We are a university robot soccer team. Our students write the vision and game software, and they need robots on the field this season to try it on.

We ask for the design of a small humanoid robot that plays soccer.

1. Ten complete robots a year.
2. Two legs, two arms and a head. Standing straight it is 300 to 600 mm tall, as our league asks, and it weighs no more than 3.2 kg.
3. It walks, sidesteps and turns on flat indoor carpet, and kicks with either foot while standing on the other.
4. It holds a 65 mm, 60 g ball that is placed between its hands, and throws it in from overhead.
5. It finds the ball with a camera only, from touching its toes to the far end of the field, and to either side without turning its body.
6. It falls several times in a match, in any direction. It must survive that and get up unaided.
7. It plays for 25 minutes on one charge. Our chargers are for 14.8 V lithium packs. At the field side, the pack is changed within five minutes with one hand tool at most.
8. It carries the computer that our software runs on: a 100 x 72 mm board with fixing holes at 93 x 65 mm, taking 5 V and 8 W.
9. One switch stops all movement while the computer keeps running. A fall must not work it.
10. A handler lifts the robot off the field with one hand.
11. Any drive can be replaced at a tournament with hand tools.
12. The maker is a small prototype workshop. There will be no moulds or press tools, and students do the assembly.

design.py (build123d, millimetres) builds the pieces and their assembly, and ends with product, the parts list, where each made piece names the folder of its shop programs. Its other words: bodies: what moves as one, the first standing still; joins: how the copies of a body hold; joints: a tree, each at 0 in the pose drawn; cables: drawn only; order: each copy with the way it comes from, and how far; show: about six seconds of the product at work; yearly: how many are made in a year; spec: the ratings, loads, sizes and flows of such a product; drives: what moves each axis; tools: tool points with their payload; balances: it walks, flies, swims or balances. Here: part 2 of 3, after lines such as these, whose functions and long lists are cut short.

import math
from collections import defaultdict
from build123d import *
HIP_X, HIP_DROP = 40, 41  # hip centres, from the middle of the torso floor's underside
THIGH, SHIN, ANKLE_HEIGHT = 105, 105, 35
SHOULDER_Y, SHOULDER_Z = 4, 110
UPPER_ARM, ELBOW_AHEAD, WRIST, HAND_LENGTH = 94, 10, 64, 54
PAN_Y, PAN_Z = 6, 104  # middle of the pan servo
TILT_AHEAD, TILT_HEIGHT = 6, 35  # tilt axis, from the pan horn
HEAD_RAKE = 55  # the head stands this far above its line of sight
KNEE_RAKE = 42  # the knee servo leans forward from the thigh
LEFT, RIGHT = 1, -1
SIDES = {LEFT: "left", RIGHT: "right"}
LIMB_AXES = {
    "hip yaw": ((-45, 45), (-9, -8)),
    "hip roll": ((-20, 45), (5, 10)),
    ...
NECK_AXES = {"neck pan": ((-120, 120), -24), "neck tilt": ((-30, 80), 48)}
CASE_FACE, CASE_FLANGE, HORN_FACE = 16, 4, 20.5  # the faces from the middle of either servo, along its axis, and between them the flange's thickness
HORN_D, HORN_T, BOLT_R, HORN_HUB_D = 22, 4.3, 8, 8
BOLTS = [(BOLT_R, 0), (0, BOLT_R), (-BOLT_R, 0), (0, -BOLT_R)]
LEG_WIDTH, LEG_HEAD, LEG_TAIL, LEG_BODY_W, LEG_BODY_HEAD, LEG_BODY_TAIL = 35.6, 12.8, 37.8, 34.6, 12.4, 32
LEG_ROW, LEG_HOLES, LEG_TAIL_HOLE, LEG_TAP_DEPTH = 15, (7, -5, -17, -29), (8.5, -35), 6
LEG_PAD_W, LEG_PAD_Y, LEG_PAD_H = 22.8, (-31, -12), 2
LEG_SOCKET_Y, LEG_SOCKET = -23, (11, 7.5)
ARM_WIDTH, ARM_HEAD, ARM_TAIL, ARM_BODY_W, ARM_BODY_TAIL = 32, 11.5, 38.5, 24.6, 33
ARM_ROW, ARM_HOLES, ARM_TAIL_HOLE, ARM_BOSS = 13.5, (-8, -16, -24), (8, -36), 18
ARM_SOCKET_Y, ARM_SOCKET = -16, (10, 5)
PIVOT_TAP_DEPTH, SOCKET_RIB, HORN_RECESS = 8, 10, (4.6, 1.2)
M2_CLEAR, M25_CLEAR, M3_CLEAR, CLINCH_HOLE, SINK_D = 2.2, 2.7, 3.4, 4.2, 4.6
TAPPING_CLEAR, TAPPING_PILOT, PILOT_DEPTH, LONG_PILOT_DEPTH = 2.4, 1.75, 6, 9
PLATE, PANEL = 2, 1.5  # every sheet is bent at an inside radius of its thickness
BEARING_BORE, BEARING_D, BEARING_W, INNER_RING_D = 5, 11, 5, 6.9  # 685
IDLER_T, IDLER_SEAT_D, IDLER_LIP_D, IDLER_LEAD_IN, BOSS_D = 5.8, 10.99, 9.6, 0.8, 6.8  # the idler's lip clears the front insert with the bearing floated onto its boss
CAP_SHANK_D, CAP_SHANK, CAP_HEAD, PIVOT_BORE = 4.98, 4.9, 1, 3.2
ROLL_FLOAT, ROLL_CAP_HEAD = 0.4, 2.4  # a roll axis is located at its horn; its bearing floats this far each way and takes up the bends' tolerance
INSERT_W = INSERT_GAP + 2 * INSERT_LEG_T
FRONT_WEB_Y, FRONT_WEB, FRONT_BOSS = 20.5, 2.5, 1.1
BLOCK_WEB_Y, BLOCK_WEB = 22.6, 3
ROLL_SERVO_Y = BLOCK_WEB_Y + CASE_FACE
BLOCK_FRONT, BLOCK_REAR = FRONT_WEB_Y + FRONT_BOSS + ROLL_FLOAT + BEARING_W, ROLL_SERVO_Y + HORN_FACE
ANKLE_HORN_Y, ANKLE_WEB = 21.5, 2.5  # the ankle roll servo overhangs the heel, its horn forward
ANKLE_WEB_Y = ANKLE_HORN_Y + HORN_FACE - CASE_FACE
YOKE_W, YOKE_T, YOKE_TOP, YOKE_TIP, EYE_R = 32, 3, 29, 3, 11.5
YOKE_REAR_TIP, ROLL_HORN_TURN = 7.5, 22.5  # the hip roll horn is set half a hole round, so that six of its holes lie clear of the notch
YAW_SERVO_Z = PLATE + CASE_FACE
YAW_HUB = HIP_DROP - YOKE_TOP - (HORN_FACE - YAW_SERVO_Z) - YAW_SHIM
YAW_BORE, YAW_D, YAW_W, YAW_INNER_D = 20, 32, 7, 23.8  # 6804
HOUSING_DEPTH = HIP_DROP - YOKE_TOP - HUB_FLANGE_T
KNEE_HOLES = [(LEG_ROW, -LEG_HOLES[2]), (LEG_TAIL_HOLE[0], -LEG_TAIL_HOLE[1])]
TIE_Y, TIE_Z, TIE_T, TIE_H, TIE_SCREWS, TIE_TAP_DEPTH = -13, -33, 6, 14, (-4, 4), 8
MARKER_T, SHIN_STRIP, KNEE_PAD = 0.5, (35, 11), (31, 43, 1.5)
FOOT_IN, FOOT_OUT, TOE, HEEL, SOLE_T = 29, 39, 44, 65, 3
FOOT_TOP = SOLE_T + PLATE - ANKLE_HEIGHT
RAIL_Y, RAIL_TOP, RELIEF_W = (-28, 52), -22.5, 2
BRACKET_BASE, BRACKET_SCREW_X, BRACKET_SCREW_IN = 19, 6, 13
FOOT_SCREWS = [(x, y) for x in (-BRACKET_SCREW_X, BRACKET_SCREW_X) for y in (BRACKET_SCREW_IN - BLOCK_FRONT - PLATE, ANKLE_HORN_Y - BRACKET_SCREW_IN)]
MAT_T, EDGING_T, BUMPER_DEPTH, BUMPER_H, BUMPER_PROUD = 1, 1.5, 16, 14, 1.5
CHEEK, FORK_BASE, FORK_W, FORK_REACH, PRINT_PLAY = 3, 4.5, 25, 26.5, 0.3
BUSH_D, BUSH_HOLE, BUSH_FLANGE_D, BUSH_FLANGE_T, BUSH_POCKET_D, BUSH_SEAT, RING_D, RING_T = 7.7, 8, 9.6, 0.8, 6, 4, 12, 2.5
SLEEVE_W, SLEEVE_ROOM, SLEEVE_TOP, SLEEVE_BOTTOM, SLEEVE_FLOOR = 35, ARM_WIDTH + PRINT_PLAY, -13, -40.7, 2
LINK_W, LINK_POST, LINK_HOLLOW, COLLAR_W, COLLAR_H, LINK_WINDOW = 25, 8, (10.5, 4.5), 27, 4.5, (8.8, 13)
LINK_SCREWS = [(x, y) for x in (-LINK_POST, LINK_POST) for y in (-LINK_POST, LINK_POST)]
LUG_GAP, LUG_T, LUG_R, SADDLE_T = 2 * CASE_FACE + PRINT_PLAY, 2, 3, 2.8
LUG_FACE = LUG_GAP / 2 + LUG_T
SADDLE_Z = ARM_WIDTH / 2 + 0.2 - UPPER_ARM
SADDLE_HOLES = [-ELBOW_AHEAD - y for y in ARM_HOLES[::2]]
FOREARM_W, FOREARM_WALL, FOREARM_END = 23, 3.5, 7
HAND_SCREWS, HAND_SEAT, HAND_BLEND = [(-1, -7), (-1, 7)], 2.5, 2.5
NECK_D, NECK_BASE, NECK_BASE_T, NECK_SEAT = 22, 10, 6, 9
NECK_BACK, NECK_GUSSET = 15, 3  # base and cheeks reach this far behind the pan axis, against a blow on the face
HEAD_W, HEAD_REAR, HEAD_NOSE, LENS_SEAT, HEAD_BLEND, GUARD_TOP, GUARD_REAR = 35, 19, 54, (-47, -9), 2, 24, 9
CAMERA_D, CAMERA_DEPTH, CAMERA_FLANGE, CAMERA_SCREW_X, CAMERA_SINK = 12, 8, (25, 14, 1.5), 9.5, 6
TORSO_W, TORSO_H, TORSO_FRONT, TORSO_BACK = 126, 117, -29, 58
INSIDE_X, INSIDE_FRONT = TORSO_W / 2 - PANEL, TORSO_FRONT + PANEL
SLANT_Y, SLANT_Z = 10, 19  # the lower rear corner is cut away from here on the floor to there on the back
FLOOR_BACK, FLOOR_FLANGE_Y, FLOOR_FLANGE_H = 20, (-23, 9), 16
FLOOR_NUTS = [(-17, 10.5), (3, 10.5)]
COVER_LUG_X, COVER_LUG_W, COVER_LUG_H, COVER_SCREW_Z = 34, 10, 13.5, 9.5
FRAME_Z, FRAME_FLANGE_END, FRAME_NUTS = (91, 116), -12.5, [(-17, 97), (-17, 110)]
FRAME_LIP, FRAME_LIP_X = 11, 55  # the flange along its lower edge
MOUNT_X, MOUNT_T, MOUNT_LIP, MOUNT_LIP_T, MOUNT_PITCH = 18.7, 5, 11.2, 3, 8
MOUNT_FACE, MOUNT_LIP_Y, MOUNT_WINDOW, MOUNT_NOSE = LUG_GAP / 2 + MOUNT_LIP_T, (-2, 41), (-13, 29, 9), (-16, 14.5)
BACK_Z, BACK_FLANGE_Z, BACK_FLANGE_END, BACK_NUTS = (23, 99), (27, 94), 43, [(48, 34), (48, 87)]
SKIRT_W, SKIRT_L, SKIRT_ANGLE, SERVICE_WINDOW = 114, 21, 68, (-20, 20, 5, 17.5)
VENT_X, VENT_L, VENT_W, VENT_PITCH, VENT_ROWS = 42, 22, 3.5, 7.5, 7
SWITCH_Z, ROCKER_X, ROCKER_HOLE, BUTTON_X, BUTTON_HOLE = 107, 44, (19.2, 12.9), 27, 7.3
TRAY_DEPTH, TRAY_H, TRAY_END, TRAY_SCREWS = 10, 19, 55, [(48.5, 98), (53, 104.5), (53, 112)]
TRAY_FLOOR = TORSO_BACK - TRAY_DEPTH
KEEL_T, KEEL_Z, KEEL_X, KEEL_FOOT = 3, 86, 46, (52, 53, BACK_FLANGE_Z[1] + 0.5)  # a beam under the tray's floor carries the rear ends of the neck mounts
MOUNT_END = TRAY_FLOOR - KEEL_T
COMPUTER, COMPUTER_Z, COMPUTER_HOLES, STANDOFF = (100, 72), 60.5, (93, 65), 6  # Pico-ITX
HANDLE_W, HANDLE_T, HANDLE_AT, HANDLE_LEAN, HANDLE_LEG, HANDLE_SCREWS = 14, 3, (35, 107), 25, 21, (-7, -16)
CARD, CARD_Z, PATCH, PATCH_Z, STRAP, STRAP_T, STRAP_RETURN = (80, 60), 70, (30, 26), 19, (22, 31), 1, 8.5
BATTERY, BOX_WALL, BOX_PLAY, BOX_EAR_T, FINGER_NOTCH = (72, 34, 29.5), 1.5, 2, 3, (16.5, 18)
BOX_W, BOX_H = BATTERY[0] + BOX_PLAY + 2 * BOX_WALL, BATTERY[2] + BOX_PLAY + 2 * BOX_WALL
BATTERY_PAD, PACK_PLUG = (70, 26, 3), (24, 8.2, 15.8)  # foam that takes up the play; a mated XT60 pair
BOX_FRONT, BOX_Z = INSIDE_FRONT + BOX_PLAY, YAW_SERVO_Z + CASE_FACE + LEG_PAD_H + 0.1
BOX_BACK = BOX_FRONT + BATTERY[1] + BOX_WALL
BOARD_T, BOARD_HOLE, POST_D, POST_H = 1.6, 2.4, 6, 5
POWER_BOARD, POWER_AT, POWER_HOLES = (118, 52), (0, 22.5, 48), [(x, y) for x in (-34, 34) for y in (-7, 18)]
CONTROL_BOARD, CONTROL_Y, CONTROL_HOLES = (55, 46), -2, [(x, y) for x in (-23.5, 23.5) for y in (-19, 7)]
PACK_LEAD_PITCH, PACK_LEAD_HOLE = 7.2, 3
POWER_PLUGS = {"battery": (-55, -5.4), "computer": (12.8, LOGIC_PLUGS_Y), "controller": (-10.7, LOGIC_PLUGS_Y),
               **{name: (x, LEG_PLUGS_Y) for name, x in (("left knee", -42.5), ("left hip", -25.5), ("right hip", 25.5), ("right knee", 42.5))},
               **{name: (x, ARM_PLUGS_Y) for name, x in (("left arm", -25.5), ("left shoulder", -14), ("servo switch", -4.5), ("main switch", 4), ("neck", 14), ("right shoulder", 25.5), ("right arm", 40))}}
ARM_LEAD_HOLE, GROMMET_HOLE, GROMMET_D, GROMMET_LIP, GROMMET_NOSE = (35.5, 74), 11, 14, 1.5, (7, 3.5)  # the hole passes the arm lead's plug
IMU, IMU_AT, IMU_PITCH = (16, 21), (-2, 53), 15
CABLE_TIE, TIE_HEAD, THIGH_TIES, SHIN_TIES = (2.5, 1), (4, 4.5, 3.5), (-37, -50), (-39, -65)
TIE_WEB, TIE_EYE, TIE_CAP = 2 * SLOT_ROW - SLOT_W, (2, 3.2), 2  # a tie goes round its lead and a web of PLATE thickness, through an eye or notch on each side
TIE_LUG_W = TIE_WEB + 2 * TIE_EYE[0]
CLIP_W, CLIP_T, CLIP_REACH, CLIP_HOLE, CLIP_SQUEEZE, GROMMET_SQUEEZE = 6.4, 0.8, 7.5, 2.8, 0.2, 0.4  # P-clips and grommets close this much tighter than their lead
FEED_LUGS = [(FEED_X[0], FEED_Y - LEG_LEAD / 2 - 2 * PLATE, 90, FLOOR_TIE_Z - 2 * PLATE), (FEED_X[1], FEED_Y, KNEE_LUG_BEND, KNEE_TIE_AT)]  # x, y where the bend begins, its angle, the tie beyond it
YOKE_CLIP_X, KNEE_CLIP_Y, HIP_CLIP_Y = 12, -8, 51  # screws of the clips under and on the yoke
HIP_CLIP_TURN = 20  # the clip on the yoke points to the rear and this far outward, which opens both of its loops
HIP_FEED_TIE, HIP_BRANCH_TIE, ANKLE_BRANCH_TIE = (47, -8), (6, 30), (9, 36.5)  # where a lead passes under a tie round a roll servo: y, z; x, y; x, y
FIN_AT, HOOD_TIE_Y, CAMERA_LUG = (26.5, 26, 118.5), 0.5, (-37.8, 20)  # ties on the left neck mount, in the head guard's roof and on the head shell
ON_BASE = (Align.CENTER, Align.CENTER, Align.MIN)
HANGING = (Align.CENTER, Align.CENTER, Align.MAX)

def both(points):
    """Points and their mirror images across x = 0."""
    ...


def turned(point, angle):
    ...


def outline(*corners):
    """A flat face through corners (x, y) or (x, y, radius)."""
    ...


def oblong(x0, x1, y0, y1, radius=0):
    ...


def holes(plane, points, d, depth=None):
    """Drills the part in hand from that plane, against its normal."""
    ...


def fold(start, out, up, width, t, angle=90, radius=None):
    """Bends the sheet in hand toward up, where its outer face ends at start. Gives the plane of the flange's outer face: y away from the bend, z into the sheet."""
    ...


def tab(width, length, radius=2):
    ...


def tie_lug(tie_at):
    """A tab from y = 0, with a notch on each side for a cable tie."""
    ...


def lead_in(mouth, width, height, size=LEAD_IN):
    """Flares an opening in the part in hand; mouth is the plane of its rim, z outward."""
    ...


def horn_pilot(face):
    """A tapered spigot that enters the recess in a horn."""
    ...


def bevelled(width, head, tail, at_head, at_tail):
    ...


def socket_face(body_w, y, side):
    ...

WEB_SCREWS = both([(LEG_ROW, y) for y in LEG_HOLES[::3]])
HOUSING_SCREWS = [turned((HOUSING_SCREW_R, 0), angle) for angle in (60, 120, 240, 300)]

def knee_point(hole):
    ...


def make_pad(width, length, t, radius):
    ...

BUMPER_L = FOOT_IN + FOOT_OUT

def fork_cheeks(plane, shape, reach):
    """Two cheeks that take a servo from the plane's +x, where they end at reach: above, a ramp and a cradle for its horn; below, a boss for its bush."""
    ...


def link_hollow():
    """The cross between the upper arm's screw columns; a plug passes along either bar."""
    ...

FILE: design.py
def make_elbow_saddle():
    """Sits on the side of the elbow servo, whose tail points backward."""
    screw_z, front, rear = ARM_ROW - UPPER_ARM, -LINK_W / 2, SADDLE_HOLES[1] + LUG_R + 0.5
    lug = outline((front, SADDLE_Z), (SADDLE_HOLES[0] - LUG_R, screw_z - LUG_R + 0.6, 2), (rear, screw_z - LUG_R + 0.6, 2), (rear, SADDLE_Z))
    with BuildPart() as part:
        extrude(Plane.XY.offset(SADDLE_Z) * oblong(-LUG_FACE, LUG_FACE, front, rear), SADDLE_T)
        for x in (LUG_GAP / 2, -LUG_FACE):
            extrude(Plane.YZ.offset(x) * lug, LUG_T)
        chamfer(part.edges().group_by(Axis.Z)[-1].filter_by(Axis.Y), 1)
        holes(Plane.YZ.offset(LUG_FACE), [(y, screw_z) for y in SADDLE_HOLES], M2_CLEAR)
        holes(Plane.XY, LINK_SCREWS, TAPPING_CLEAR)
        link_hollow()
        lead_in(Plane.XY.offset(screw_z - LUG_R + 0.6).reverse(), LUG_GAP, 100)
    return part.part


def make_forearm():
    """An open frame between the elbow fork and the hand."""
    w, d = FOREARM_W / 2, FORK_W / 2
    with BuildPart() as part:
        extrude(Plane.XY.offset(-WRIST) * oblong(-w, w, -d, d, 1), WRIST - FORK_REACH)
        extrude(Plane.XZ * oblong(FOREARM_WALL - w, w - FOREARM_WALL, FOREARM_END - WRIST, -FORK_REACH - FOREARM_END, 1.5), d, both=True, mode=Mode.SUBTRACT)
        holes(Plane.XY.offset(-FORK_REACH), BOLTS, TAPPING_PILOT, FOREARM_END)
        holes(Plane.XY.offset(-FORK_REACH), [(0, 0)], *HORN_RECESS)
        holes(Plane.XY.offset(FOREARM_END - WRIST), HAND_SCREWS, TAPPING_PILOT)
        holes(Plane.YZ.offset(w), [(0, z) for z in (-37, -45, -53)], 2.2)
    return part.part


def make_hand():
    """A long curved finger on the outer side (+x) and a short thumb."""
    d = FORK_W / 2
    with BuildPart() as part:
        with BuildSketch(Plane.XZ):
            with BuildLine():
                Polyline((-9, -15), (-11.5, -15), (-11.5, 0), (12, 0))
                ThreePointArc((12, 0), (14.5, -28), (6, -HAND_LENGTH))
                Line((6, -HAND_LENGTH), (3, -HAND_LENGTH + 1))
                ThreePointArc((3, -HAND_LENGTH + 1), (7, -36), (5, -16))
                ThreePointArc((5, -16), (-2.5, -9), (-9, -15))
            make_face()
        extrude(amount=d, both=True)
        extrude(Plane.YZ * outline((-d, 0), (-d, -25, 40), (2 - d, -HAND_LENGTH, 10), (d - 2, -HAND_LENGTH, 10), (d, -25, 40), (d, 0)), 20, both=True, mode=Mode.INTERSECT)
        back_of_hand = part.faces().filter_by(GeomType.CYLINDER).sort_by(SortBy.AREA)[-1]
        fillet(back_of_hand.edges().filter_by_position(Axis.Z, -HAND_LENGTH - 1, -1), HAND_BLEND)
        holes(Plane.XY, HAND_SCREWS, TAPPING_CLEAR, HAND_SEAT)
        holes(Plane.XY.offset(-HAND_SEAT), HAND_SCREWS, 5, 14)
    return part.part


# ---------------------------------------------------------------- neck and head
def make_neck_bracket():
    r, top = FORK_W / 2 - 1, NECK_BASE + NECK_BASE_T
    tilt, low = Plane((0, -TILT_AHEAD, TILT_HEIGHT), x_dir=(0, 0, 1), z_dir=(1, 0, 0)), NECK_BASE - TILT_HEIGHT  # x up, y forward
    heel = -TILT_AHEAD - NECK_BACK
    cheek = outline((low, 0), (low, heel), (low + NECK_BASE_T + NECK_GUSSET, heel), (-2, -r), (r, -r, r - 1), (r, r, r - 1), (-7, r, 8), (low + NECK_BASE_T + NECK_GUSSET, 0, 4))
    with BuildPart() as part:
        extrude(Plane.XY.offset(NECK_BASE) * oblong(-HORN_FACE - PRINT_PLAY, HORN_FACE, -TILT_AHEAD, NECK_BACK), NECK_BASE_T)
        fork_cheeks(tilt, cheek, r)
        fillet(part.edges().filter_by(Axis.Y).filter_by_position(Axis.Z, top - 0.1, top + 0.1), NECK_GUSSET - 0.5)
        Cylinder(NECK_D / 2, NECK_BASE, align=ON_BASE)
        holes(Plane.XY.offset(top), BOLTS, M2_CLEAR)
        holes(Plane.XY.offset(top), BOLTS, 4.3, top - NECK_SEAT)
        horn_pilot(Plane.XY.reverse())
    return part.part


LENS = Plane((0, *LENS_SEAT), x_dir=(1, 0, 0), z_dir=Vector(0, -1, 0).rotate(Axis.X, HEAD_RAKE))
CAMERA_SEAT = LENS.offset(-CAMERA_SINK)


def make_head_shell():
    """Slips over the tail of the tilt servo (-y) and carries the camera under its nose, sunk so that a fall on the face misses the lens."""
    w, room, slope = HEAD_W / 2, SLEEVE_ROOM / 2, math.tan(math.radians(90 - HEAD_RAKE))
    chin, tip = LENS_SEAT[0] + (w + LENS_SEAT[1]) / slope, LENS_SEAT[1] + (HEAD_NOSE + LENS_SEAT[0]) * slope
    with BuildPart() as part:
        extrude(Plane.YZ * outline((-HEAD_REAR, -w), (-HEAD_REAR, w), (-HEAD_NOSE, w, 16), (-HEAD_NOSE, tip, 3), (chin, -w, 6)), w, both=True)
        extrude(outline((w, 0), (-w, 0), (-w, -HEAD_NOSE - 0.5, 13), (w, -HEAD_NOSE - 0.5, 13)), w, both=True, mode=Mode.INTERSECT)
        fillet(part.edges().filter_by(Axis.Y), HEAD_BLEND)
        extrude(Plane.YZ * oblong(-ARM_BODY_TAIL - PRINT_PLAY, 0, -room, room), room, both=True, mode=Mode.SUBTRACT)
        for s in SIDES:
            flange = bevelled(SLEEVE_ROOM, 0, ARM_TAIL + 0.2, 1, 5).rotate(Axis.Z, -90)
            extrude(Plane.YZ.offset(s * room) * flange, -s * (CASE_FLANGE + 1.5 * PRINT_PLAY), mode=Mode.SUBTRACT)
        lead_in(Plane.XZ.offset(HEAD_REAR).reverse(), SLEEVE_ROOM, SLEEVE_ROOM)
        holes(Plane.YZ.offset(w), [(ARM_HOLES[2], z) for z in (ARM_ROW, -ARM_ROW)], M2_CLEAR)
        with BuildSketch(CAMERA_SEAT):
            SlotOverall(CAMERA_FLANGE[0] + 2 * PRINT_PLAY, CAMERA_FLANGE[1] + 2 * PRINT_PLAY)
        extrude(amount=CAMERA_SINK + 2, mode=Mode.SUBTRACT)
        holes(CAMERA_SEAT, [(0, 0)], CAMERA_D + PRINT_PLAY, CAMERA_DEPTH + 4)
        holes(CAMERA_SEAT, both([(CAMERA_SCREW_X, 0)]), TAPPING_PILOT, PILOT_DEPTH - 0.5)
        extrude(oblong(-3, 3, ARM_SOCKET_Y - ARM_SOCKET[0] / 2 - 1, 0, 1), w, mode=Mode.SUBTRACT)  # for the tilt servo's plug
        extrude(oblong(-4, 4, -42, -28, 2.5), w, mode=Mode.SUBTRACT)
        lug_y, tie_z = CAMERA_LUG
        extrude(Plane.XZ.offset(-lug_y) * (Pos(0, w - 5) * tie_lug(tie_z - w + 5)), PLATE)  # bridges the slot, for the tie of the camera's lead
    return part.part


def make_head_guard():
    """A hood over the tilt servo's socket; the neck lead is tied under its roof and leaves under its rear edge."""
    front, low = 0.2 - HEAD_REAR, ARM_ROW - 2.4
    side = outline((front, low), (ARM_HOLES[0] + 2.5, low), (-3, ARM_ROW - 1.5), (GUARD_REAR, ARM_ROW - 1.5), (GUARD_REAR, GUARD_TOP, 6), (front, GUARD_TOP, 2))
    with BuildPart() as part:
        extrude(Plane.YZ * side, LUG_FACE, both=True)
        extrude(Plane.XZ * oblong(-LUG_FACE, LUG_FACE, 0, GUARD_TOP, 2.5), 30, both=True, mode=Mode.INTERSECT)
        extrude(Plane.XZ * oblong(-LUG_GAP / 2, LUG_GAP / 2, 0, GUARD_TOP - LUG_T, 1), 30, both=True, mode=Mode.SUBTRACT)
        extrude(Plane.XZ.offset(-front) * oblong(-LUG_GAP / 2, LUG_GAP / 2, CASE_FACE + PRINT_PLAY, GUARD_TOP - LUG_T), -LUG_T)
        holes(Plane.XZ.offset(-front), both([(BOLT_R, GUARD_TOP - 4)]), 2, LUG_T)
        extrude(Plane.YZ * oblong(-12, -5, CASE_FACE + 1, GUARD_TOP - LUG_T - 1, 1), LUG_FACE, both=True, mode=Mode.SUBTRACT)
        with BuildSketch(Plane.XY.offset(GUARD_TOP)):
            with Locations(*both([((TIE_WEB + TIE_EYE[0]) / 2, HOOD_TIE_Y)])):
                Rectangle(*TIE_EYE)
        extrude(amount=-LUG_T, mode=Mode.SUBTRACT)
        lead_in(Plane.XY.offset(low).reverse(), LUG_GAP, 100)
        holes(Plane.YZ.offset(LUG_FACE), [(y, ARM_ROW) for y in ARM_HOLES[:2]], M2_CLEAR)
    return part.part


def make_neck_mount():
    """A channel that grips both flanges of the pan servo and spans from the cross frame to the switch tray."""
    front, inner, outer, h, end = INSIDE_FRONT + PLATE, MOUNT_X - MOUNT_T / 2, MOUNT_X + MOUNT_T / 2, MOUNT_FACE, MOUNT_PITCH + 4
    (lip_front, lip_end), (y0, y1, window) = MOUNT_LIP_Y, MOUNT_WINDOW
    with BuildPart() as part:
        side = [(front, end), (*MOUNT_NOSE, 4), (lip_front - 7, h, 6), (lip_end, h), (MOUNT_END, end)]
        extrude(Plane.YZ.offset(inner) * outline(*side, *[(y, -z, *r) for y, z, *r in side[::-1]]), MOUNT_T)
        extrude(Plane.YZ * oblong(y0, y1, -window, window, 6), 30, mode=Mode.SUBTRACT)
        for z in (LUG_GAP / 2, -h):
            extrude(Plane.XY.offset(z) * outline((inner, lip_front - 4), (MOUNT_LIP + 1, lip_front), (MOUNT_LIP + 1, PAN_Y), (MOUNT_LIP, PAN_Y + 5), (MOUNT_LIP, lip_end), (inner, lip_end)), MOUNT_LIP_T)
        lead_in(Plane((0, lip_end, 0), x_dir=(1, 0, 0), z_dir=(0, 1, 0)), 2 * inner, LUG_GAP)
        with BuildSketch(Plane.XZ.offset(-FIN_AT[1])):
            add(outline((outer, window + 1), (FIN_AT[0] + TIE_WEB / 2, window + 1, 1), (FIN_AT[0] + TIE_WEB / 2, h, 1), (outer, h)))
            with Locations((FIN_AT[0] - (TIE_WEB + TIE_EYE[0]) / 2, FIN_AT[2] - PAN_Z)):
                Rectangle(*TIE_EYE, mode=Mode.SUBTRACT)
        extrude(amount=PLATE)
        holes(Plane.XY.offset(h), [(ARM_ROW, PAN_Y - y) for y in ARM_HOLES[::2]], M2_CLEAR)
        for face in (Plane.XZ.offset(-front), Plane.XZ.offset(LONG_PILOT_DEPTH - MOUNT_END)):
            holes(face, [(MOUNT_X, z * MOUNT_PITCH) for z in (-1, 0, 1)], TAPPING_PILOT, LONG_PILOT_DEPTH)
    return part.part


# ---------------------------------------------------------------- torso
def yaw_holes(rows):
    return both([(HIP_X + y, x) for y in rows for x in (-LEG_ROW, LEG_ROW)])


HOUSING_HOLES = both([(HIP_X + x, y) for x, y in HOUSING_SCREWS])
SHOULDER_HOLES = [(SHOULDER_Y + x, SHOULDER_Z + y) for x, y in both([(ARM_ROW, y) for y in ARM_HOLES[::2]])]
HANDLE_HOLES = [tuple(Vector(*HANDLE_AT) + Vector(*turned((0, z), -HANDLE_LEAN)))[:2] for z in HANDLE_SCREWS]
MOUNT_SCREWS = both([(MOUNT_X, PAN_Z + z) for z in (0, MOUNT_PITCH)])
COMPUTER_SCREWS = both([(COMPUTER_HOLES[0] / 2, COMPUTER_Z + s * COMPUTER_HOLES[1] / 2) for s in (1, -1)])


def side_holes(points, d):
    holes(Plane.YZ.offset(TORSO_W), points, d)


def make_torso_floor():
    """Carries the yaw servos, tails inward; two lugs hold the foot of the chest cover, and the leg feeds are tied to four at the rear."""
    edge, (y0, y1) = INSIDE_X - 2 * PLATE, FLOOR_FLANGE_Y
    with BuildPart() as part:
        with BuildSketch():
            add(outline((-edge, TORSO_FRONT), (edge, TORSO_FRONT), (edge, y1 + 3), (edge - 6, FLOOR_BACK, 3), (6 - edge, FLOOR_BACK, 3), (-edge, y1 + 3)))
            with Locations(*both([(COVER_LUG_X, TORSO_FRONT)])):
                Rectangle(COVER_LUG_W, 2 * PLATE, mode=Mode.SUBTRACT)
                with GridLocations(COVER_LUG_W + RELIEF_W, 0, 2, 1):
                    SlotOverall(2 * PLATE + 2 * RELIEF_W, RELIEF_W, rotation=90, mode=Mode.SUBTRACT)
            w, end = HORN_D / 2 + 0.6, HIP_X + LEG_PAD_Y[0] - 0.5
            for s in SIDES:
                add(outline((s * end, -w, 3), (s * HIP_X, -w), (s * HIP_X, w), (s * end, w, 3)), mode=Mode.SUBTRACT)
            with Locations(*both([(HIP_X, 0)])):
                Circle(w, mode=Mode.SUBTRACT)
            with Locations(*yaw_holes(LEG_HOLES[2:])):
                Circle(M25_CLEAR / 2, mode=Mode.SUBTRACT)
        extrude(amount=PLATE)
        with Locations(*[(x, y, PLATE) for x, y in HOUSING_HOLES]):
            CounterSinkHole(M2_CLEAR / 2, SINK_D / 2, counter_sink_angle=90)
        for s in SIDES:
            extrude(fold((s * edge, (y0 + y1) / 2, 0), (s, 0, 0), (0, 0, 1), y1 - y0, PLATE) * tab(y1 - y0, FLOOR_FLANGE_H - 2 * PLATE), PLATE)
            extrude(fold((s * COVER_LUG_X, TORSO_FRONT + PLATE, 0), (0, -1, 0), (0, 0, 1), COVER_LUG_W, PLATE) * tab(COVER_LUG_W, COVER_LUG_H - 2 * PLATE, 1), PLATE)
            for x, lug_root, bend, tie_at in FEED_LUGS:
                extrude(oblong(s * x - TIE_LUG_W / 2, s * x + TIE_LUG_W / 2, FLOOR_BACK, lug_root), PLATE)
                extrude(fold((s * x, lug_root, 0), (0, 1, 0), (0, 0, 1), TIE_LUG_W, PLATE, bend) * tie_lug(tie_at), PLATE)
        side_holes(FLOOR_NUTS, CLINCH_HOLE)
        holes(Plane.XZ.offset(50), both([(COVER_LUG_X, COVER_SCREW_Z)]), M3_CLEAR, 50)
    return part.part


def make_side_panel():
    """x runs backward, y up."""
    with BuildPart() as part:
        with BuildSketch():
            add(outline((INSIDE_FRONT, 0, 1), (SLANT_Y, 0, 10), (TORSO_BACK, SLANT_Z, 3), (TORSO_BACK, TORSO_H, 3), (INSIDE_FRONT, TORSO_H, 1)))
            with Locations((SHOULDER_Y, SHOULDER_Z + 10)):
                SlotCenterToCenter(20, HORN_D + 1, rotation=90, mode=Mode.SUBTRACT)
            with Locations(*SHOULDER_HOLES):
                Circle(M2_CLEAR / 2, mode=Mode.SUBTRACT)
            with Locations(*FLOOR_NUTS, *FRAME_NUTS, *BACK_NUTS, *HANDLE_HOLES):
                Circle(M3_CLEAR / 2, mode=Mode.SUBTRACT)
            with Locations(*TRAY_SCREWS):
                Circle(TAPPING_CLEAR / 2, mode=Mode.SUBTRACT)
            with Locations(ARM_LEAD_HOLE):
                Circle(GROMMET_HOLE / 2, mode=Mode.SUBTRACT)
        extrude(amount=PANEL)
    return part.part


def make_cross_frame():
    """Ties the side panels behind the chest cover and carries the front ends of the neck mounts. The flange along its lower edge takes the blow of a fall on the face."""
    edge, (z0, z1) = INSIDE_X - 2 * PLATE, FRAME_Z
    with BuildPart() as part:
        extrude(Plane.XZ.offset(-INSIDE_FRONT) * oblong(-edge, edge, z0, z1), -PLATE)
        extrude(fold((0, INSIDE_FRONT, z0), (0, 0, -1), (0, 1, 0), 2 * FRAME_LIP_X, PLATE) * tab(2 * FRAME_LIP_X, FRAME_LIP - 2 * PLATE), PLATE)
        holes(Plane.XZ.offset(50), MOUNT_SCREWS, TAPPING_CLEAR)
        for s in SIDES:
            face = fold((s * edge, INSIDE_FRONT, (z0 + z1) / 2), (s, 0, 0), (0, 1, 0), z1 - z0, PLATE)
            extrude(face * tab(z1 - z0, FRAME_FLANGE_END - INSIDE_FRONT - 2 * PLATE), PLATE)
        side_holes(FRAME_NUTS, CLINCH_HOLE)
    return part.part


def make_chest_cover():
    """Drops in behind the floor's lugs; the slots pass the heads of the neck mounts' screws."""
    w = TORSO_W / 2 - STRAP_T
    with BuildPart() as part:
        with BuildSketch():
            add(oblong(-w, w, PLATE, TORSO_H, 1))
            with Locations(*both([(COVER_LUG_X, PLATE)])):
                RectangleRounded(COVER_LUG_W + 1, 2 * PLATE + 0.6, 0.8, mode=Mode.SUBTRACT)
            with Locations(*both([(COVER_LUG_X, COVER_SCREW_Z)])):
                Circle(CLINCH_HOLE / 2, mode=Mode.SUBTRACT)
            with Locations(*both([(MOUNT_X, PAN_Z - 2.5)])):
                SlotOverall(27, 5.4, rotation=90, mode=Mode.SUBTRACT)
        extrude(amount=PANEL)
    return part.part


def make_back_cover():
    """Carries the computer and is its heat sink. The leg leads leave in front of its skirt, whose window opens on the service sockets."""
    edge, (z0, z1), (f0, f1) = INSIDE_X - 2 * PANEL, BACK_Z, BACK_FLANGE_Z
    with BuildPart() as part:
        with BuildSketch(Plane.XZ.offset(-TORSO_BACK)):
            add(outline((-SKIRT_W / 2, z0), (SKIRT_W / 2, z0), (edge, z0 + 2), (edge, z1, 2), (-edge, z1, 2), (-edge, z0 + 2)))
            with Locations((0, COMPUTER_Z)), GridLocations(2 * VENT_X, VENT_PITCH, 2, VENT_ROWS):
                SlotOverall(VENT_L, VENT_W, mode=Mode.SUBTRACT)
            with Locations(*COMPUTER_SCREWS):
                Circle(CLINCH_HOLE / 2, mode=Mode.SUBTRACT)
        extrude(amount=PANEL)
        for s in SIDES:
            face = fold((s * edge, TORSO_BACK, (f0 + f1) / 2), (s, 0, 0), (0, -1, 0), f1 - f0, PANEL)
            extrude(face * tab(f1 - f0, TORSO_BACK - BACK_FLANGE_END - 2 * PANEL), PANEL)
        skirt = fold((0, TORSO_BACK, z0), (0, 0, -1), (0, -1, 0), SKIRT_W, PANEL, SKIRT_ANGLE)
        extrude(skirt * tab(SKIRT_W, SKIRT_L), PANEL)
        extrude(skirt * oblong(*SERVICE_WINDOW, 2), PANEL, mode=Mode.SUBTRACT)
        side_holes(BACK_NUTS, CLINCH_HOLE)
    return part.part

def make_switch_tray():
    """A trough between the side panels, above the back cover. Rockers and buttons lie below its rim, out of reach of a fall on the back.
    Its keel ties the neck mounts' rear ends to the side panels."""
    low, high, front = SWITCH_Z - TRAY_H / 2, SWITCH_Z + TRAY_H / 2, TRAY_FLOOR - PANEL
    floor, pad, (foot_x, foot_y, foot_z) = Plane.XZ.offset(-TRAY_FLOOR), MOUNT_X + MOUNT_T / 2, KEEL_FOOT
    with BuildPart() as part:
        section = outline((front, low), (TORSO_BACK - PANEL, low), (TORSO_BACK - PANEL, BACK_Z[1]), (TORSO_BACK, BACK_Z[1]), (TORSO_BACK, high, 1), (front, high))
        extrude(Plane.YZ * section, INSIDE_X, both=True)
        keel = [(KEEL_X, KEEL_Z, 15), (INSIDE_X - 2, foot_z), (INSIDE_X, foot_z), (INSIDE_X, high - 10), (TRAY_END, high - 10), (TRAY_END, low + 2), (pad, low + 2), (pad, high)]
        extrude(floor * outline(*keel, *[(-x, *rest) for x, *rest in keel[::-1]]), KEEL_T)
        for s in SIDES:
            extrude(Plane.YZ.offset(s * INSIDE_X) * oblong(TRAY_FLOOR, foot_y, foot_z, low), s * (foot_x - INSIDE_X))
        holes(floor.offset(KEEL_T), MOUNT_SCREWS, TAPPING_CLEAR, KEEL_T)
        extrude(floor * oblong(-TRAY_END, TRAY_END, low + PANEL, high - PANEL, 0.8), -TRAY_DEPTH, mode=Mode.SUBTRACT)
        with BuildSketch(floor):
            with Locations(*both([(ROCKER_X, SWITCH_Z)])):
                Rectangle(*ROCKER_HOLE)
            with Locations(*both([(BUTTON_X, SWITCH_Z)])):
                Circle(BUTTON_HOLE / 2)
        extrude(amount=PANEL, mode=Mode.SUBTRACT)
        for s in SIDES:
            end = Plane.YZ.offset(s * INSIDE_X)
            extrude(end * outline((front, high - 5), (front + 2.5, high), (front, high)), -s * (HANDLE_T + 1.5), mode=Mode.SUBTRACT)  # clears the handle
            holes(end.offset((s < 0) * (PILOT_DEPTH - 0.5)), TRAY_SCREWS, TAPPING_PILOT, PILOT_DEPTH - 0.5)
    return part.part


def make_handle():
    leg = outline((-HANDLE_W / 2, 0), (-HANDLE_W / 2, -HANDLE_LEG, 4), (HANDLE_W / 2, -HANDLE_LEG, 4), (HANDLE_W / 2, 0))
    with BuildPart() as part:
        extrude(Plane.YZ.offset(-INSIDE_X) * leg, HANDLE_T)
        extrude(fold((-INSIDE_X, 0, 0), (0, 0, 1), (1, 0, 0), HANDLE_W, HANDLE_T, 180, INSIDE_X - HANDLE_T) * tab(HANDLE_W, HANDLE_LEG, 4), HANDLE_T)
        side_holes([(0, z) for z in HANDLE_SCREWS], M3_CLEAR)
    return part.part


def make_cover_strap():
    """Hook-and-loop tape round a top corner, from the chest cover (y = 0) to the side panel (x = 0)."""
    width, height = STRAP
    with BuildPart() as part:
        extrude(Plane.XZ * oblong(-width, -STRAP_T, -height / 2, height / 2), STRAP_T)
        extrude(fold((-STRAP_T, -STRAP_T, 0), (1, 0, 0), (0, 1, 0), height, STRAP_T) * tab(height, STRAP_RETURN - STRAP_T, 0), STRAP_T)
    return part.part


def make_number_card():
    return make_pad(*CARD, MARKER_T, 4)


def make_chest_patch():
    return make_pad(*PATCH, MARKER_T, 0.6)


def make_battery_pad():
    """Squeezed by a third: one under the box's roof, one between the pack and the chest cover."""
    return make_pad(*BATTERY_PAD, 3)


POWER_FACE = Plane(POWER_AT, x_dir=(-1, 0, 0), z_dir=(0, 1, 0))
CONTROL_FACE = Plane((0, CONTROL_Y, BOX_Z + BOX_H + POST_H))
IMU_FACE = Plane.YZ.offset(BOX_W / 2 + POST_H).shift_origin((BOX_W / 2 + POST_H, *IMU_AT))
IMU_HOLES = [(0, -IMU_PITCH / 2), (0, IMU_PITCH / 2)]


def make_battery_box():
    """Stands on the yaw servos, open toward the chest cover; its posts carry the boards."""
    w, ear_z, middle, (reach, notch) = BOX_W / 2, YAW_SERVO_Z + CASE_FACE, BOX_Z + BOX_H / 2, FINGER_NOTCH
    with BuildPart() as part:
        extrude(Plane.XZ.offset(-BOX_BACK) * oblong(-w, w, BOX_Z, BOX_Z + BOX_H, 1), BOX_BACK - BOX_FRONT)
        for s in SIDES:
            extrude(Plane.XY.offset(ear_z) * oblong(*sorted((s * (w - BOX_WALL), s * (HIP_X + 11))), -19, 19, 2), BOX_EAR_T)
        extrude(Plane.XZ.offset(BOX_WALL - BOX_BACK) * oblong(BOX_WALL - w, w - BOX_WALL, BOX_Z + BOX_WALL, BOX_Z + BOX_H - BOX_WALL), 50, mode=Mode.SUBTRACT)
        extrude(Plane.XZ * oblong(-24, 24, BOX_Z + 8, BOX_Z + BOX_H - 8, 4), -20, mode=Mode.SUBTRACT)
        lead_in(Plane((0, BOX_FRONT, middle), x_dir=(1, 0, 0), z_dir=(0, -1, 0)), BOX_W - 2 * BOX_WALL, BOX_H - 2 * BOX_WALL)
        extrude(Plane.YZ * oblong(TORSO_FRONT - 5, BOX_FRONT + reach, middle - notch / 2, middle + notch / 2, 6), w, both=True, mode=Mode.SUBTRACT)  # for finger and thumb, and the pack's leads
        holes(Plane.XY.offset(ear_z + BOX_EAR_T), yaw_holes(LEG_HOLES[:1]), M25_CLEAR)
        for face, points, height in ((POWER_FACE, POWER_HOLES, POWER_AT[1] - BOX_BACK), (CONTROL_FACE, CONTROL_HOLES, POST_H), (IMU_FACE, IMU_HOLES, POST_H)):
            with Locations(face), Locations(*points):
                Cylinder(POST_D / 2, height, align=HANGING)
            holes(face, points, TAPPING_PILOT, PILOT_DEPTH - 0.5)
    return part.part


def make_board(size, points):
    with BuildPart() as part:
        Box(*size, BOARD_T, align=ON_BASE)
        holes(Plane.XY.offset(BOARD_T), points, BOARD_HOLE)
    return part.part


def make_power_board():
    x, y = POWER_PLUGS["battery"]
    with BuildPart() as part:
        add(make_board(POWER_BOARD, POWER_HOLES))
        holes(Plane.XY.offset(BOARD_T), [(x, y + way * PACK_LEAD_PITCH / 2) for way in SIDES], PACK_LEAD_HOLE)
    return part.part


def make_controller_board():
    return make_board(CONTROL_BOARD, CONTROL_HOLES)


# ---------------------------------------------------------------- the chain of links
X, Y, Z = Vector(1, 0, 0), Vector(0, 1, 0), Vector(0, 0, 1)
SHOULDER_SERVO_X = INSIDE_X - CASE_FACE
CHAIN = []  # joint, the link it is on, the link it moves, its place on the former, its axis, range, angle
for s, side in SIDES.items():
    for joint, on, moves, place, axis in (
        ("hip yaw", None, "hip yoke", (s * HIP_X, 0, -HIP_DROP), Z * s),
        ("hip roll", "hip yoke", "hip block", (0, 0, 0), Y * -s),
        ("hip pitch", "hip block", "thigh", (0, 0, 0), -X),
        ("knee", "thigh", "shin", (0, 0, -THIGH), X),
        ("ankle pitch", "shin", "ankle block", (0, 0, -SHIN), -X),
        ("ankle roll", "ankle block", "foot", (0, 0, 0), Y * s),
        ("shoulder pitch", None, "shoulder", (s * (SHOULDER_SERVO_X + HORN_FACE + FORK_REACH), SHOULDER_Y, SHOULDER_Z), -X),
        ("shoulder roll", "shoulder", "upper arm", (0, 0, 0), Y * -s),
        ("elbow", "upper arm", "forearm", (0, -ELBOW_AHEAD, -UPPER_ARM), -X),
    ):
        span, angles = LIMB_AXES[joint]
        CHAIN.append((f"{side} {joint}", f"{side} {on}" if on else "torso", f"{side} {moves}", place, axis, span, angles[s == RIGHT]))
CHAIN.append(("neck pan", "torso", "neck", (0, PAN_Y, PAN_Z + HORN_FACE), Z, *NECK_AXES["neck pan"]))
CHAIN.append(("neck tilt", "neck", "head", (0, -TILT_AHEAD, TILT_HEIGHT), X, *NECK_AXES["neck tilt"]))

LINK = {"torso": Location()}
for _, on, moves, place, axis, _, angle in CHAIN:
    LINK[moves] = LINK[on] * Location(place, tuple(axis), angle)
STANCE = Pos(HIP_X, 0, ANKLE_HEIGHT) * Rot(Z=LIMB_AXES["hip yaw"][1][0]) * LINK["left foot"].inverse()
LINK = {name: STANCE * frame for name, frame in LINK.items()}


def point(frame, p):
    return list((frame * Pos(*p)).position)


def heading(frame, way):
    return list((frame * Pos(*way)).position - frame.position)


# ---------------------------------------------------------------- copies, and the order in which they go together
places, bodies, joins, drives, order, sockets = defaultdict(list), {name: [] for name in LINK}, [], [], [], {}
SERVO_RATINGS = {"Leg": {"rated": 1.0, "peak": 3.0, "speed": 420}, "Arm": {"rated": 0.5, "peak": 1.5, "speed": 330}}


def on(link, origin=(0, 0, 0), z=Z, x=None):
    """A place on a link, with its z and x axes."""
    return LINK[link] * Location(Plane(origin, z_dir=z, x_dir=x or (Y if abs(Vector(z).X) > 0.9 else X)))


def copy(piece, link, place):
    places[piece].append(place)
    bodies[link].append(f"{piece}-{len(places[piece])}")
    return bodies[link][-1]


def fit(steps, names, frame, way=Z, travel=40):
    steps.append({"put": names, "from": heading(frame, way), "travel": travel})


def put(steps, piece, link, place, way=Z, travel=40, to=None, by=None):
    """One copy, which comes along its own axis; joined to another if one is named."""
    name = copy(piece, link, place)
    fit(steps, [name], place, way, travel)
    if to:
        joins.append([name, to, by])
    return name


def screws(steps, piece, link, face, points, z=0.0, to=None):
    """Fasteners at points of a face, z above it."""
    names = [copy(piece, link, face * Pos(x, y, z)) for x, y in points]
    fit(steps, names, face, travel=20)
    joins.extend([name, to, "press"] for name in names if to)


def tie(steps, piece, link, place, to):
    name = copy(piece, link, place)
    steps.append({"put": [name], "in_place": "tied"})
    joins.append([name, to, "tie"])


def floor_tie(s, x, lug_root, bend, tie_at):
    """The outer face of a floor lug at its tie; x points outward, and on the left side y runs the way the lead leaves."""
    return Pos(s * x, lug_root, 2 * PLATE) * Rot(X=bend - 180) * Pos(0, -tie_at, 2 * PLATE) * Rot(Z=180 * (s == RIGHT))


def clip(steps, piece, screw, link, face, sunk=False):
    """A P-clip and its screw on a face, the lead toward the face's +x; sunk: the clip lies on its back, its eye beyond the face's edge."""
    put(steps, piece, link, face * Pos(0, 0, 2 * CLIP_T) * Rot(X=180) if sunk else face, Z * (-1 if sunk else 1), 10)
    screws(steps, screw, link, face, [(0, 0)], 2 * CLIP_T)


def group(name, steps):
    order.append({"group": name, "steps": steps})
    return ["@" + name]


def over(place):
    """The same place seen from its back."""
    return place * Rot(Y=180)


def servo(steps, kind, joint, link, origin, horn, head, way=Z, horn_turn=0):
    """A servo whose case is on that link and whose horn turns with the joint's other link."""
    other = next(b if link == a else a for name, a, b, *_ in CHAIN if name == joint)
    case = on(link, origin, horn, head.cross(horn))
    near = min((Plane(LINK[other]).x_dir, Plane(LINK[other]).z_dir, Plane(LINK[other]).y_dir), key=lambda v: round(abs(v.dot(Plane(case).z_dir)), 3))
    output = Location(Plane(case.position, x_dir=near, z_dir=Plane(case).z_dir))
    names = [copy(f"{kind} servo", link, case), copy(f"{kind} servo horn", other, output * Rot(Z=horn_turn)), copy(f"{kind} servo sockets", link, case)]
    fit(steps, names, LINK[link], way, 60)
    sockets[joint] = kind, link, case, names[2]
    drives.append({"joint": joint, "by": names[:2], **SERVO_RATINGS[kind], "brake": False})
    return case, output, names[0]


def plug(steps, joint, toward):
    """A bus plug in that socket of the joint's servo which looks that way on its link."""
    kind, link, case, socket = sockets[joint]
    side = 1 if Plane(case).x_dir.dot(Vector(heading(LINK[link], toward))) > 0 else -1
    face = socket_face(*((LEG_BODY_W, LEG_SOCKET_Y) if kind == "Leg" else (ARM_BODY_W, ARM_SOCKET_Y)), side)
    put(steps, f"{kind} plug", link, case * Location(face), travel=6, to=socket, by="press")


def idler(steps, link, other, face, roll=False):
    """Idler, bearing, cap and screw under a face that turns with the other link."""
    aside, seat = [], face * Pos(0, 0, -BEARING_W)
    wheel = put(aside, "Idler", other, face * Pos(0, 0, -IDLER_T))
    rings = [copy("Bearing outer ring", other, seat), copy("Bearing inner ring", link, seat)]
    fit(aside, rings, face)
    joins.append([rings[0], wheel, "press"])
    fit(steps, group(wheel.lower(), aside), face)
    cap, neck, head = ("Roll cap", ROLL_FLOAT, ROLL_CAP_HEAD) if roll else ("Idler cap", 0, CAP_HEAD)
    put(steps, cap, link, over(face * Pos(0, 0, neck)), -Z)
    screws(steps, "Screw M3x12", link, face, [(0, 0)], neck + head)


def back_of(output):
    return over(output) * Pos(0, 0, HORN_FACE)


def pitch_servo(steps, link, joint, turns, rolls, head, socket):
    """Closes a hip or ankle block: the pitch servo, horn on the inner side, with the idlers of the link that it turns and of the one that rolls.
    It comes with its plug in the socket that looks that way."""
    aside, inward = [], X * (-1 if link.startswith("left") else 1)
    case, output, _ = servo(aside, "Leg", joint, link, (0, 0, 0), inward, head, -Y)
    plug(aside, joint, socket)
    fit(steps, group(joint, aside), LINK[link], -Y, 60)
    put(steps, "Front insert", link, on(link, (0, -FRONT_WEB_Y, 0), Y, X * -head.Z), -Z)
    rear = inward.cross(head).dot(-Y)
    for face, flip in ((case, rear), (over(case), -rear)):
        screws(steps, "Screw M2.5x6", link, face, [(flip * LEG_ROW, y) for y in LEG_HOLES[1:3]] + [(-flip * LEG_ROW, y) for y in LEG_HOLES[:2]], INSERT_W / 2)
    idler(steps, link, turns, back_of(output))
    idler(steps, link, rolls, on(rolls, (0, -BLOCK_FRONT, 0), -Y), roll=True)


def hip_block(s):
    steps, side, hip = [], SIDES[s], f"{SIDES[s]} hip block"
    _, _, roll = servo(steps, "Leg", f"{side} hip roll", hip, (0, ROLL_SERVO_Y, 0), Y, Z, horn_turn=ROLL_HORN_TURN)
    plug(steps, f"{side} hip roll", X * s)
    web = on(hip, (0, BLOCK_WEB_Y, 0), -Y, X)
    put(steps, "Block insert", hip, web)
    screws(steps, "Screw M2.5x8", hip, web, WEB_SCREWS, BLOCK_WEB)
    pitch_servo(steps, hip, f"{side} hip pitch", f"{side} thigh", f"{side} hip yoke", Z, Y)
    for piece, y in (("Hip feed tie", HIP_FEED_TIE[0]), ("Hip branch tie", HIP_BRANCH_TIE[1])):
        tie(steps, piece, hip, on(hip, (0, y, 0), Y * -s, X * s), roll)
    return group(hip, steps)


def ankle_bracket(steps, sole, y, way):
    """Comes from the front onto the horn or idler whose face is at y; its base points that way."""
    place, nuts = on(sole, (0, y - PLATE * (way < 0), 0), Z, X * way), []
    bracket = put(nuts, "Ankle bracket", sole, place)
    screws(nuts, "Clinch nut", sole, place, both([(BRACKET_SCREW_X, BRACKET_SCREW_IN - PLATE)]), FOOT_TOP + PLATE, bracket)
    fit(steps, group(bracket.lower(), nuts), LINK[sole], -Y)
    screws(steps, "Screw M2x6", sole, on(sole, (0, y, 0), -Y), BOLTS, PLATE)


def ankle_block(steps, s):
    side, ankle, sole = SIDES[s], f"{SIDES[s]} ankle block", f"{SIDES[s]} foot"
    _, _, roll = servo(steps, "Leg", f"{side} ankle roll", ankle, (0, ANKLE_HORN_Y + HORN_FACE, 0), -Y, -Z)
    plug(steps, f"{side} ankle roll", X * s)
    web = on(ankle, (0, ANKLE_WEB_Y, 0), -Y, -X)
    put(steps, "Ankle insert", ankle, web)
    screws(steps, "Screw M2.5x8", ankle, web, WEB_SCREWS, ANKLE_WEB)
    ankle_bracket(steps, sole, ANKLE_HORN_Y, -1)
    pitch_servo(steps, ankle, f"{side} ankle pitch", f"{side} shin", sole, -Z, -Y)
    clip(steps, "Leg clip", "Screw M2.5x6", ankle, on(ankle, (s * CASE_FACE, -LEG_ROW, -LEG_HOLES[2]), X * s, -Y), sunk=True)
    tie(steps, "Ankle branch tie", ankle, on(ankle, (0, ANKLE_BRANCH_TIE[1], 0), Y * s, X * s), roll)
    ankle_bracket(steps, sole, -BLOCK_FRONT, 1)


def leg_plate(steps, piece, link, s, fixings, spacers=()):
    """A side plate on the side s; fixings: (screw, its places on the plate); spacers are pressed into it beforehand."""
    aside, face = [] if spacers else steps, on(link, (0, 0, 0), X * s, Y * s)
    name = put(aside, piece, link, on(link, (s * (HORN_FACE + PLATE / 2) - PLATE / 2, 0, 0), X), Z * s)
    for y, z in spacers:
        put(aside, "Knee spacer", link, face * Pos(s * y, z, CASE_FACE), -Z, to=name, by="press")
    if spacers:
        fit(steps, group(name.lower(), aside), face)
    for screw, points in fixings:
        screws(steps, screw, link, face, [(s * y, z) for y, z in points], HORN_FACE + PLATE)
    return name


def foot(s, link):
    steps, middle = [], s * (FOOT_OUT - FOOT_IN) / 2
    plate = put(steps, f"{SIDES[s].title()} foot plate", link, LINK[link])
    for piece, z, t, way in (("Sole", -ANKLE_HEIGHT, SOLE_T, -s), ("Foot mat", FOOT_TOP, MAT_T, s)):
        put(steps, piece, link, on(link, (0, 0, z + t * (s == RIGHT)), Z * s, X * s), Z * way, to=plate, by="glue")
    put(steps, "Toe bumper", link, on(link, (middle, -TOE - BUMPER_PROUD, FOOT_TOP)), to=plate, by="glue")
    for way in SIDES:
        put(steps, "Foot edging", link, on(link, (middle + way * (BUMPER_L + EDGING_T) / 2 - EDGING_T / 2, 0, 0), X), Z * way, to=plate, by="glue")
    return group(link, steps)


def leg(s):
    """From the ankle block, then the foot, up to the hip block."""
    thigh, shin, sole = (f"{SIDES[s]} {name}" for name in ("thigh", "shin", "foot"))
    steps, aside = [], []
    ankle_block(steps, s)
    fit(steps, foot(s, sole), LINK[sole], -Z)
    screws(steps, "Screw M3x6", sole, on(sole, (0, 0, FOOT_TOP - PLATE), -Z, -X), FOOT_SCREWS)

    lower = [(x, y - SHIN) for x, y in BOLTS]
    tie_screws = [(TIE_Y, TIE_Z + z) for z in TIE_SCREWS]
    leg_plate(steps, "Shin plate", shin, -s, [("Screw M2x6", lower)])
    bar = put(steps, "Shin tie", shin, on(shin, (0, TIE_Y, TIE_Z)), -Y)
    tail = Z.rotate(Axis.X, KNEE_RAKE)
    case, output, knee = servo(aside, "Leg", f"{SIDES[s]} knee", thigh, (0, 0, -THIGH), X * -s, -tail)
    idler(aside, thigh, shin, back_of(output))
    front = (-Y).rotate(Axis.X, KNEE_RAKE)
    plug(aside, f"{SIDES[s]} knee", -front)
    put(aside, "Knee pad", thigh, on(thigh, Vector(0, 0, -THIGH) + tail * 11.5 + front * (LEG_WIDTH / 2), front), to=knee, by="glue")
    fit(steps, group(f"{SIDES[s]} knee", aside), LINK[shin], X * s)
    inner = on(shin, (0, 0, 0), X * -s, Y * -s)
    screws(steps, "Screw M2x6", shin, inner, BOLTS, HORN_FACE + PLATE)
    screws(steps, "Screw M2.5x8", shin, inner, [(-s * y, z) for y, z in tie_screws], HORN_FACE + PLATE)
    outer = {shin: leg_plate(steps, "Shin plate", shin, s, [("Screw M2x6", BOLTS + lower), ("Screw M2.5x8", tie_screws)])}
    put(steps, "Shin strip", shin, on(shin, (0, TIE_Y - TIE_T / 2, TIE_Z), -Y), to=bar, by="glue")

    knee_screws = [knee_point(hole) for hole in KNEE_HOLES]
    for way in (-s, s):
        outer[thigh] = leg_plate(steps, "Thigh plate", thigh, way, [("Screw M2.5x12", knee_screws)], knee_screws)
        if way == -s:
            fit(steps, hip_block(s), LINK[thigh], X * s, 60)
        screws(steps, "Screw M2x6", thigh, on(thigh, (0, 0, 0), X * way), BOLTS, HORN_FACE + PLATE)
    for link, heights in ((thigh, THIGH_TIES), (shin, SHIN_TIES)):
        for z in heights:
            tie(steps, "Cable tie", link, on(link, (s * (HORN_FACE + PLATE), 0, z), X * s), outer[link])
    return group(f"{SIDES[s]} leg", steps)


def pivot(steps, link, fork_link, output):
    """Closes a fork round an arm servo: four screws into the horn, bush and screw on the other side."""
    screws(steps, "Screw M2x6", fork_link, output, BOLTS, HORN_FACE + CHEEK)
    put(steps, "Pivot bush", link, over(output) * Pos(0, 0, ARM_BOSS))
    screws(steps, "Screw M3x10", link, over(output), [(0, 0)], ARM_BOSS + BUSH_SEAT)


def arm(s):
    upper, fore = f"{SIDES[s]} upper arm", f"{SIDES[s]} forearm"
    steps, aside = [], []
    put(steps, "Upper arm", upper, LINK[upper])
    put(steps, "Arm sleeve", upper, on(upper, (0, 0, 0), Z, X * s))
    screws(steps, "Long tapping screw", upper, LINK[upper], LINK_SCREWS, SLEEVE_BOTTOM + SLEEVE_FLOOR)
    put(steps, "Elbow saddle", upper, LINK[upper], -Z)
    screws(steps, "Long tapping screw", upper, over(LINK[upper]), LINK_SCREWS, -SADDLE_Z)
    case, roll, _ = servo(steps, "Arm", f"{SIDES[s]} shoulder roll", upper, (0, 0, 0), Y, Z)
    plug(steps, f"{SIDES[s]} shoulder roll", X * -s)
    x, z = ARM_TAIL_HOLE
    for face, points in ((case, [(-s * x, z)]), (over(case), both([ARM_TAIL_HOLE]))):
        screws(steps, "Screw M2x6", upper, face, points, SLEEVE_W / 2)
    clip(steps, "Arm clip", "Screw M2x8", upper, on(upper, (-s * x, SLEEVE_W / 2, z), Y, X * s))
    _, elbow, _ = servo(steps, "Arm", f"{SIDES[s]} elbow", upper, (0, -ELBOW_AHEAD, -UPPER_ARM), X * s, -Y, -Z)
    plug(steps, f"{SIDES[s]} elbow", -Z)
    for way in SIDES:
        screws(steps, "Screw M2x6", upper, on(upper, (0, 0, 0), X * way, Y * way), [(way * y, ARM_ROW - UPPER_ARM) for y in SADDLE_HOLES], LUG_FACE)

    palm = on(fore, (0, 0, 0), Z, X * s)
    put(aside, "Forearm", fore, palm)
    put(aside, "Hand", fore, palm * Pos(0, 0, -WRIST), -Z)
    screws(aside, "Long tapping screw", fore, palm * Rot(X=180), HAND_SCREWS, WRIST + HAND_SEAT)
    put(aside, "Fork", fore, on(fore, (0, 0, 0), X * s, Z), X)
    screws(aside, "Long tapping screw", fore, palm, BOLTS, CHEEK - FORK_REACH)
    fit(steps, group(fore, aside), palm, -Z)
    pivot(steps, upper, fore, elbow)
    return group(f"{SIDES[s]} arm", steps), roll


def head():
    steps, skull = [], LINK["head"] * Rot(X=-HEAD_RAKE)
    case, output, _ = servo(steps, "Arm", "neck tilt", "head", (0, 0, 0), X, Y.rotate(Axis.X, -HEAD_RAKE))
    shell = put(steps, "Head shell", "head", skull, -Y)
    plug(steps, "neck tilt", Z.rotate(Axis.X, -HEAD_RAKE))
    guard = put(steps, "Head guard", "head", skull)
    for face, up in ((case, -1), (over(case), 1)):
        screws(steps, "Screw M2x6", "head", face, both([(ARM_ROW, ARM_HOLES[2])]), HEAD_W / 2)
        screws(steps, "Screw M2x6", "head", face, [(up * ARM_ROW, y) for y in ARM_HOLES[:2]], LUG_FACE)
    put(steps, "Camera", "head", skull * Location(CAMERA_SEAT))
    screws(steps, "Tapping screw", "head", skull * Location(CAMERA_SEAT), both([(CAMERA_SCREW_X, 0)]), CAMERA_FLANGE[2])
    tie(steps, "Neck tie", "head", over(skull * Pos(0, HOOD_TIE_Y, GUARD_TOP - LUG_T)), guard)
    tie(steps, "Camera tie", "head", skull * Pos(0, *CAMERA_LUG) * Rot(X=-90), shell)
    return group("head", steps), output


def side_nuts(steps, piece, t, points):
    """A bent torso piece with clinch nuts inside its two side flanges."""
    name = put(steps, piece, "torso", LINK["torso"])
    for s in SIDES:
        screws(steps, "Clinch nut", "torso", on("torso", (0, 0, 0), X * -s, Y * -s), [(-s * y, z) for y, z in points], t - INSIDE_X, name)
    return name


def side_screws(steps, piece, points):
    for s in SIDES:
        screws(steps, piece, "torso", on("torso", (0, 0, 0), X * s, Y * s), [(s * y, z) for y, z in points], TORSO_W / 2)


def yaw_bearing(side, face):
    """Housing, bearing and hub, pressed together; face is the housing's top."""
    steps, yoke, seat = [], f"{side} hip yoke", face * Pos(0, 0, -HOUSING_DEPTH)
    housing = put(steps, "Yaw housing", "torso", face)
    rings = [copy("Yaw bearing outer ring", "torso", seat), copy("Yaw bearing inner ring", yoke, seat)]
    fit(steps, rings, face)
    joins.append([rings[0], housing, "press"])
    put(steps, "Yaw hub", yoke, on(yoke, (0, 0, YOKE_TOP)), -Z, to=rings[1], by="press")
    put(steps, "Yaw spacer", "torso", seat * Pos(0, 0, YAW_W))
    return group(f"{side} yaw bearing", steps)


def pelvis(steps):
    floor = side_nuts(steps, "Torso floor", PLATE, FLOOR_NUTS)
    for s, side in SIDES.items():
        yoke, under = f"{side} hip yoke", on("torso", (s * HIP_X, 0, 0))
        fit(steps, yaw_bearing(side, under), under, -Z)
        screws(steps, "Countersunk screw", "torso", under, HOUSING_SCREWS, PLATE)
        put(steps, "Yaw shims", yoke, on(yoke, (0, 0, YOKE_TOP + YAW_HUB)))
        case, _, _ = servo(steps, "Leg", f"{side} hip yaw", "torso", (s * HIP_X, 0, YAW_SERVO_Z), -Z, X * s)
        screws(steps, "Screw M2.5x6", "torso", case, both([(LEG_ROW, y) for y in LEG_HOLES[2:]]), YAW_SERVO_Z)
        plug(steps, f"{side} hip yaw", Y)
        aside = []
        put(aside, "Hip yoke", yoke, LINK[yoke])
        clip(aside, "Leg clip", "Screw M2.5x5", yoke, on(yoke, (s * YOKE_CLIP_X, HIP_CLIP_Y, YOKE_TOP), Z, Y.rotate(Axis.Z, -s * HIP_CLIP_TURN)))
        clip(aside, "Leg clip", "Screw M2.5x5", yoke, on(yoke, (s * YOKE_CLIP_X, KNEE_CLIP_Y, YOKE_TOP - YOKE_T), -Z, X * s))
        fit(steps, group(yoke, aside), LINK[yoke], -Z)
        screws(steps, "Screw M2x16", yoke, over(LINK[yoke]), BOLTS, YOKE_T - YOKE_TOP)
    return floor


def electronics(steps):
    aside = []
    box = put(aside, "Battery box", "torso", LINK["torso"])
    roof = on("torso", (0, BOX_FRONT + BATTERY[1] / 2, BOX_Z + BOX_H - BOX_WALL), -Z)
    put(aside, "Battery pad", "torso", roof, Y, to=box, by="glue")
    fit(steps, group("battery box", aside), LINK["torso"])
    screws(steps, "Screw M2.5x8", "torso", LINK["torso"], yaw_holes(LEG_HOLES[:1]), YAW_SERVO_Z + CASE_FACE + BOX_EAR_T)
    for piece, face, points in (("Power board", POWER_FACE, POWER_HOLES), ("Controller board", CONTROL_FACE, CONTROL_HOLES), ("Inertial module", IMU_FACE, IMU_HOLES)):
        put(steps, piece, "torso", LINK["torso"] * Location(face))
        screws(steps, "Tapping screw", "torso", LINK["torso"] * Location(face), points, BOARD_T)


def neck_frame():
    steps = []
    side_nuts(steps, "Cross frame", PLATE, FRAME_NUTS)
    mounts = {s: put(steps, "Neck mount", "torso", on("torso", (0, 0, PAN_Z), Z * s, X * s), Y) for s in SIDES}
    screws(steps, "Long tapping screw", "torso", on("torso", (0, INSIDE_FRONT, 0), -Y), MOUNT_SCREWS)
    case, _, _ = servo(steps, "Arm", "neck pan", "torso", (0, PAN_Y, PAN_Z), Z, -Y, Y)
    for face in (case, over(case)):
        screws(steps, "Screw M2x6", "torso", face, both([(ARM_ROW, y) for y in ARM_HOLES[::2]]), MOUNT_FACE)
    for s in SIDES:
        plug(steps, "neck pan", X * s)
    return group("neck frame", steps), mounts[LEFT]


def switches():
    steps, floor = [], over(on("torso", (0, TRAY_FLOOR, 0), -Y))
    tray = put(steps, "Switch tray", "torso", LINK["torso"])
    for s in SIDES:
        put(steps, "Rocker switch", "torso", floor * Pos(s * ROCKER_X, SWITCH_Z), to=tray, by="snap")
        put(steps, "Push button", "torso", floor * Pos(s * BUTTON_X, SWITCH_Z), -Z)
    screws(steps, "Button nut", "torso", floor, both([(BUTTON_X, SWITCH_Z)]))
    return group("switches", steps)


def back():
    steps, inside = [], on("torso", (0, TORSO_BACK, 0), -Y)
    cover = side_nuts(steps, "Back cover", PANEL, BACK_NUTS)
    screws(steps, "Standoff", "torso", inside, COMPUTER_SCREWS, to=cover)
    put(steps, "Heat pad", "torso", inside * Pos(0, COMPUTER_Z, PANEL), to=cover, by="glue")
    put(steps, "Computer", "torso", inside * Pos(0, COMPUTER_Z, STANDOFF))
    screws(steps, "Screw M3x6", "torso", inside, COMPUTER_SCREWS, STANDOFF + BOARD_T)
    return group("back", steps)
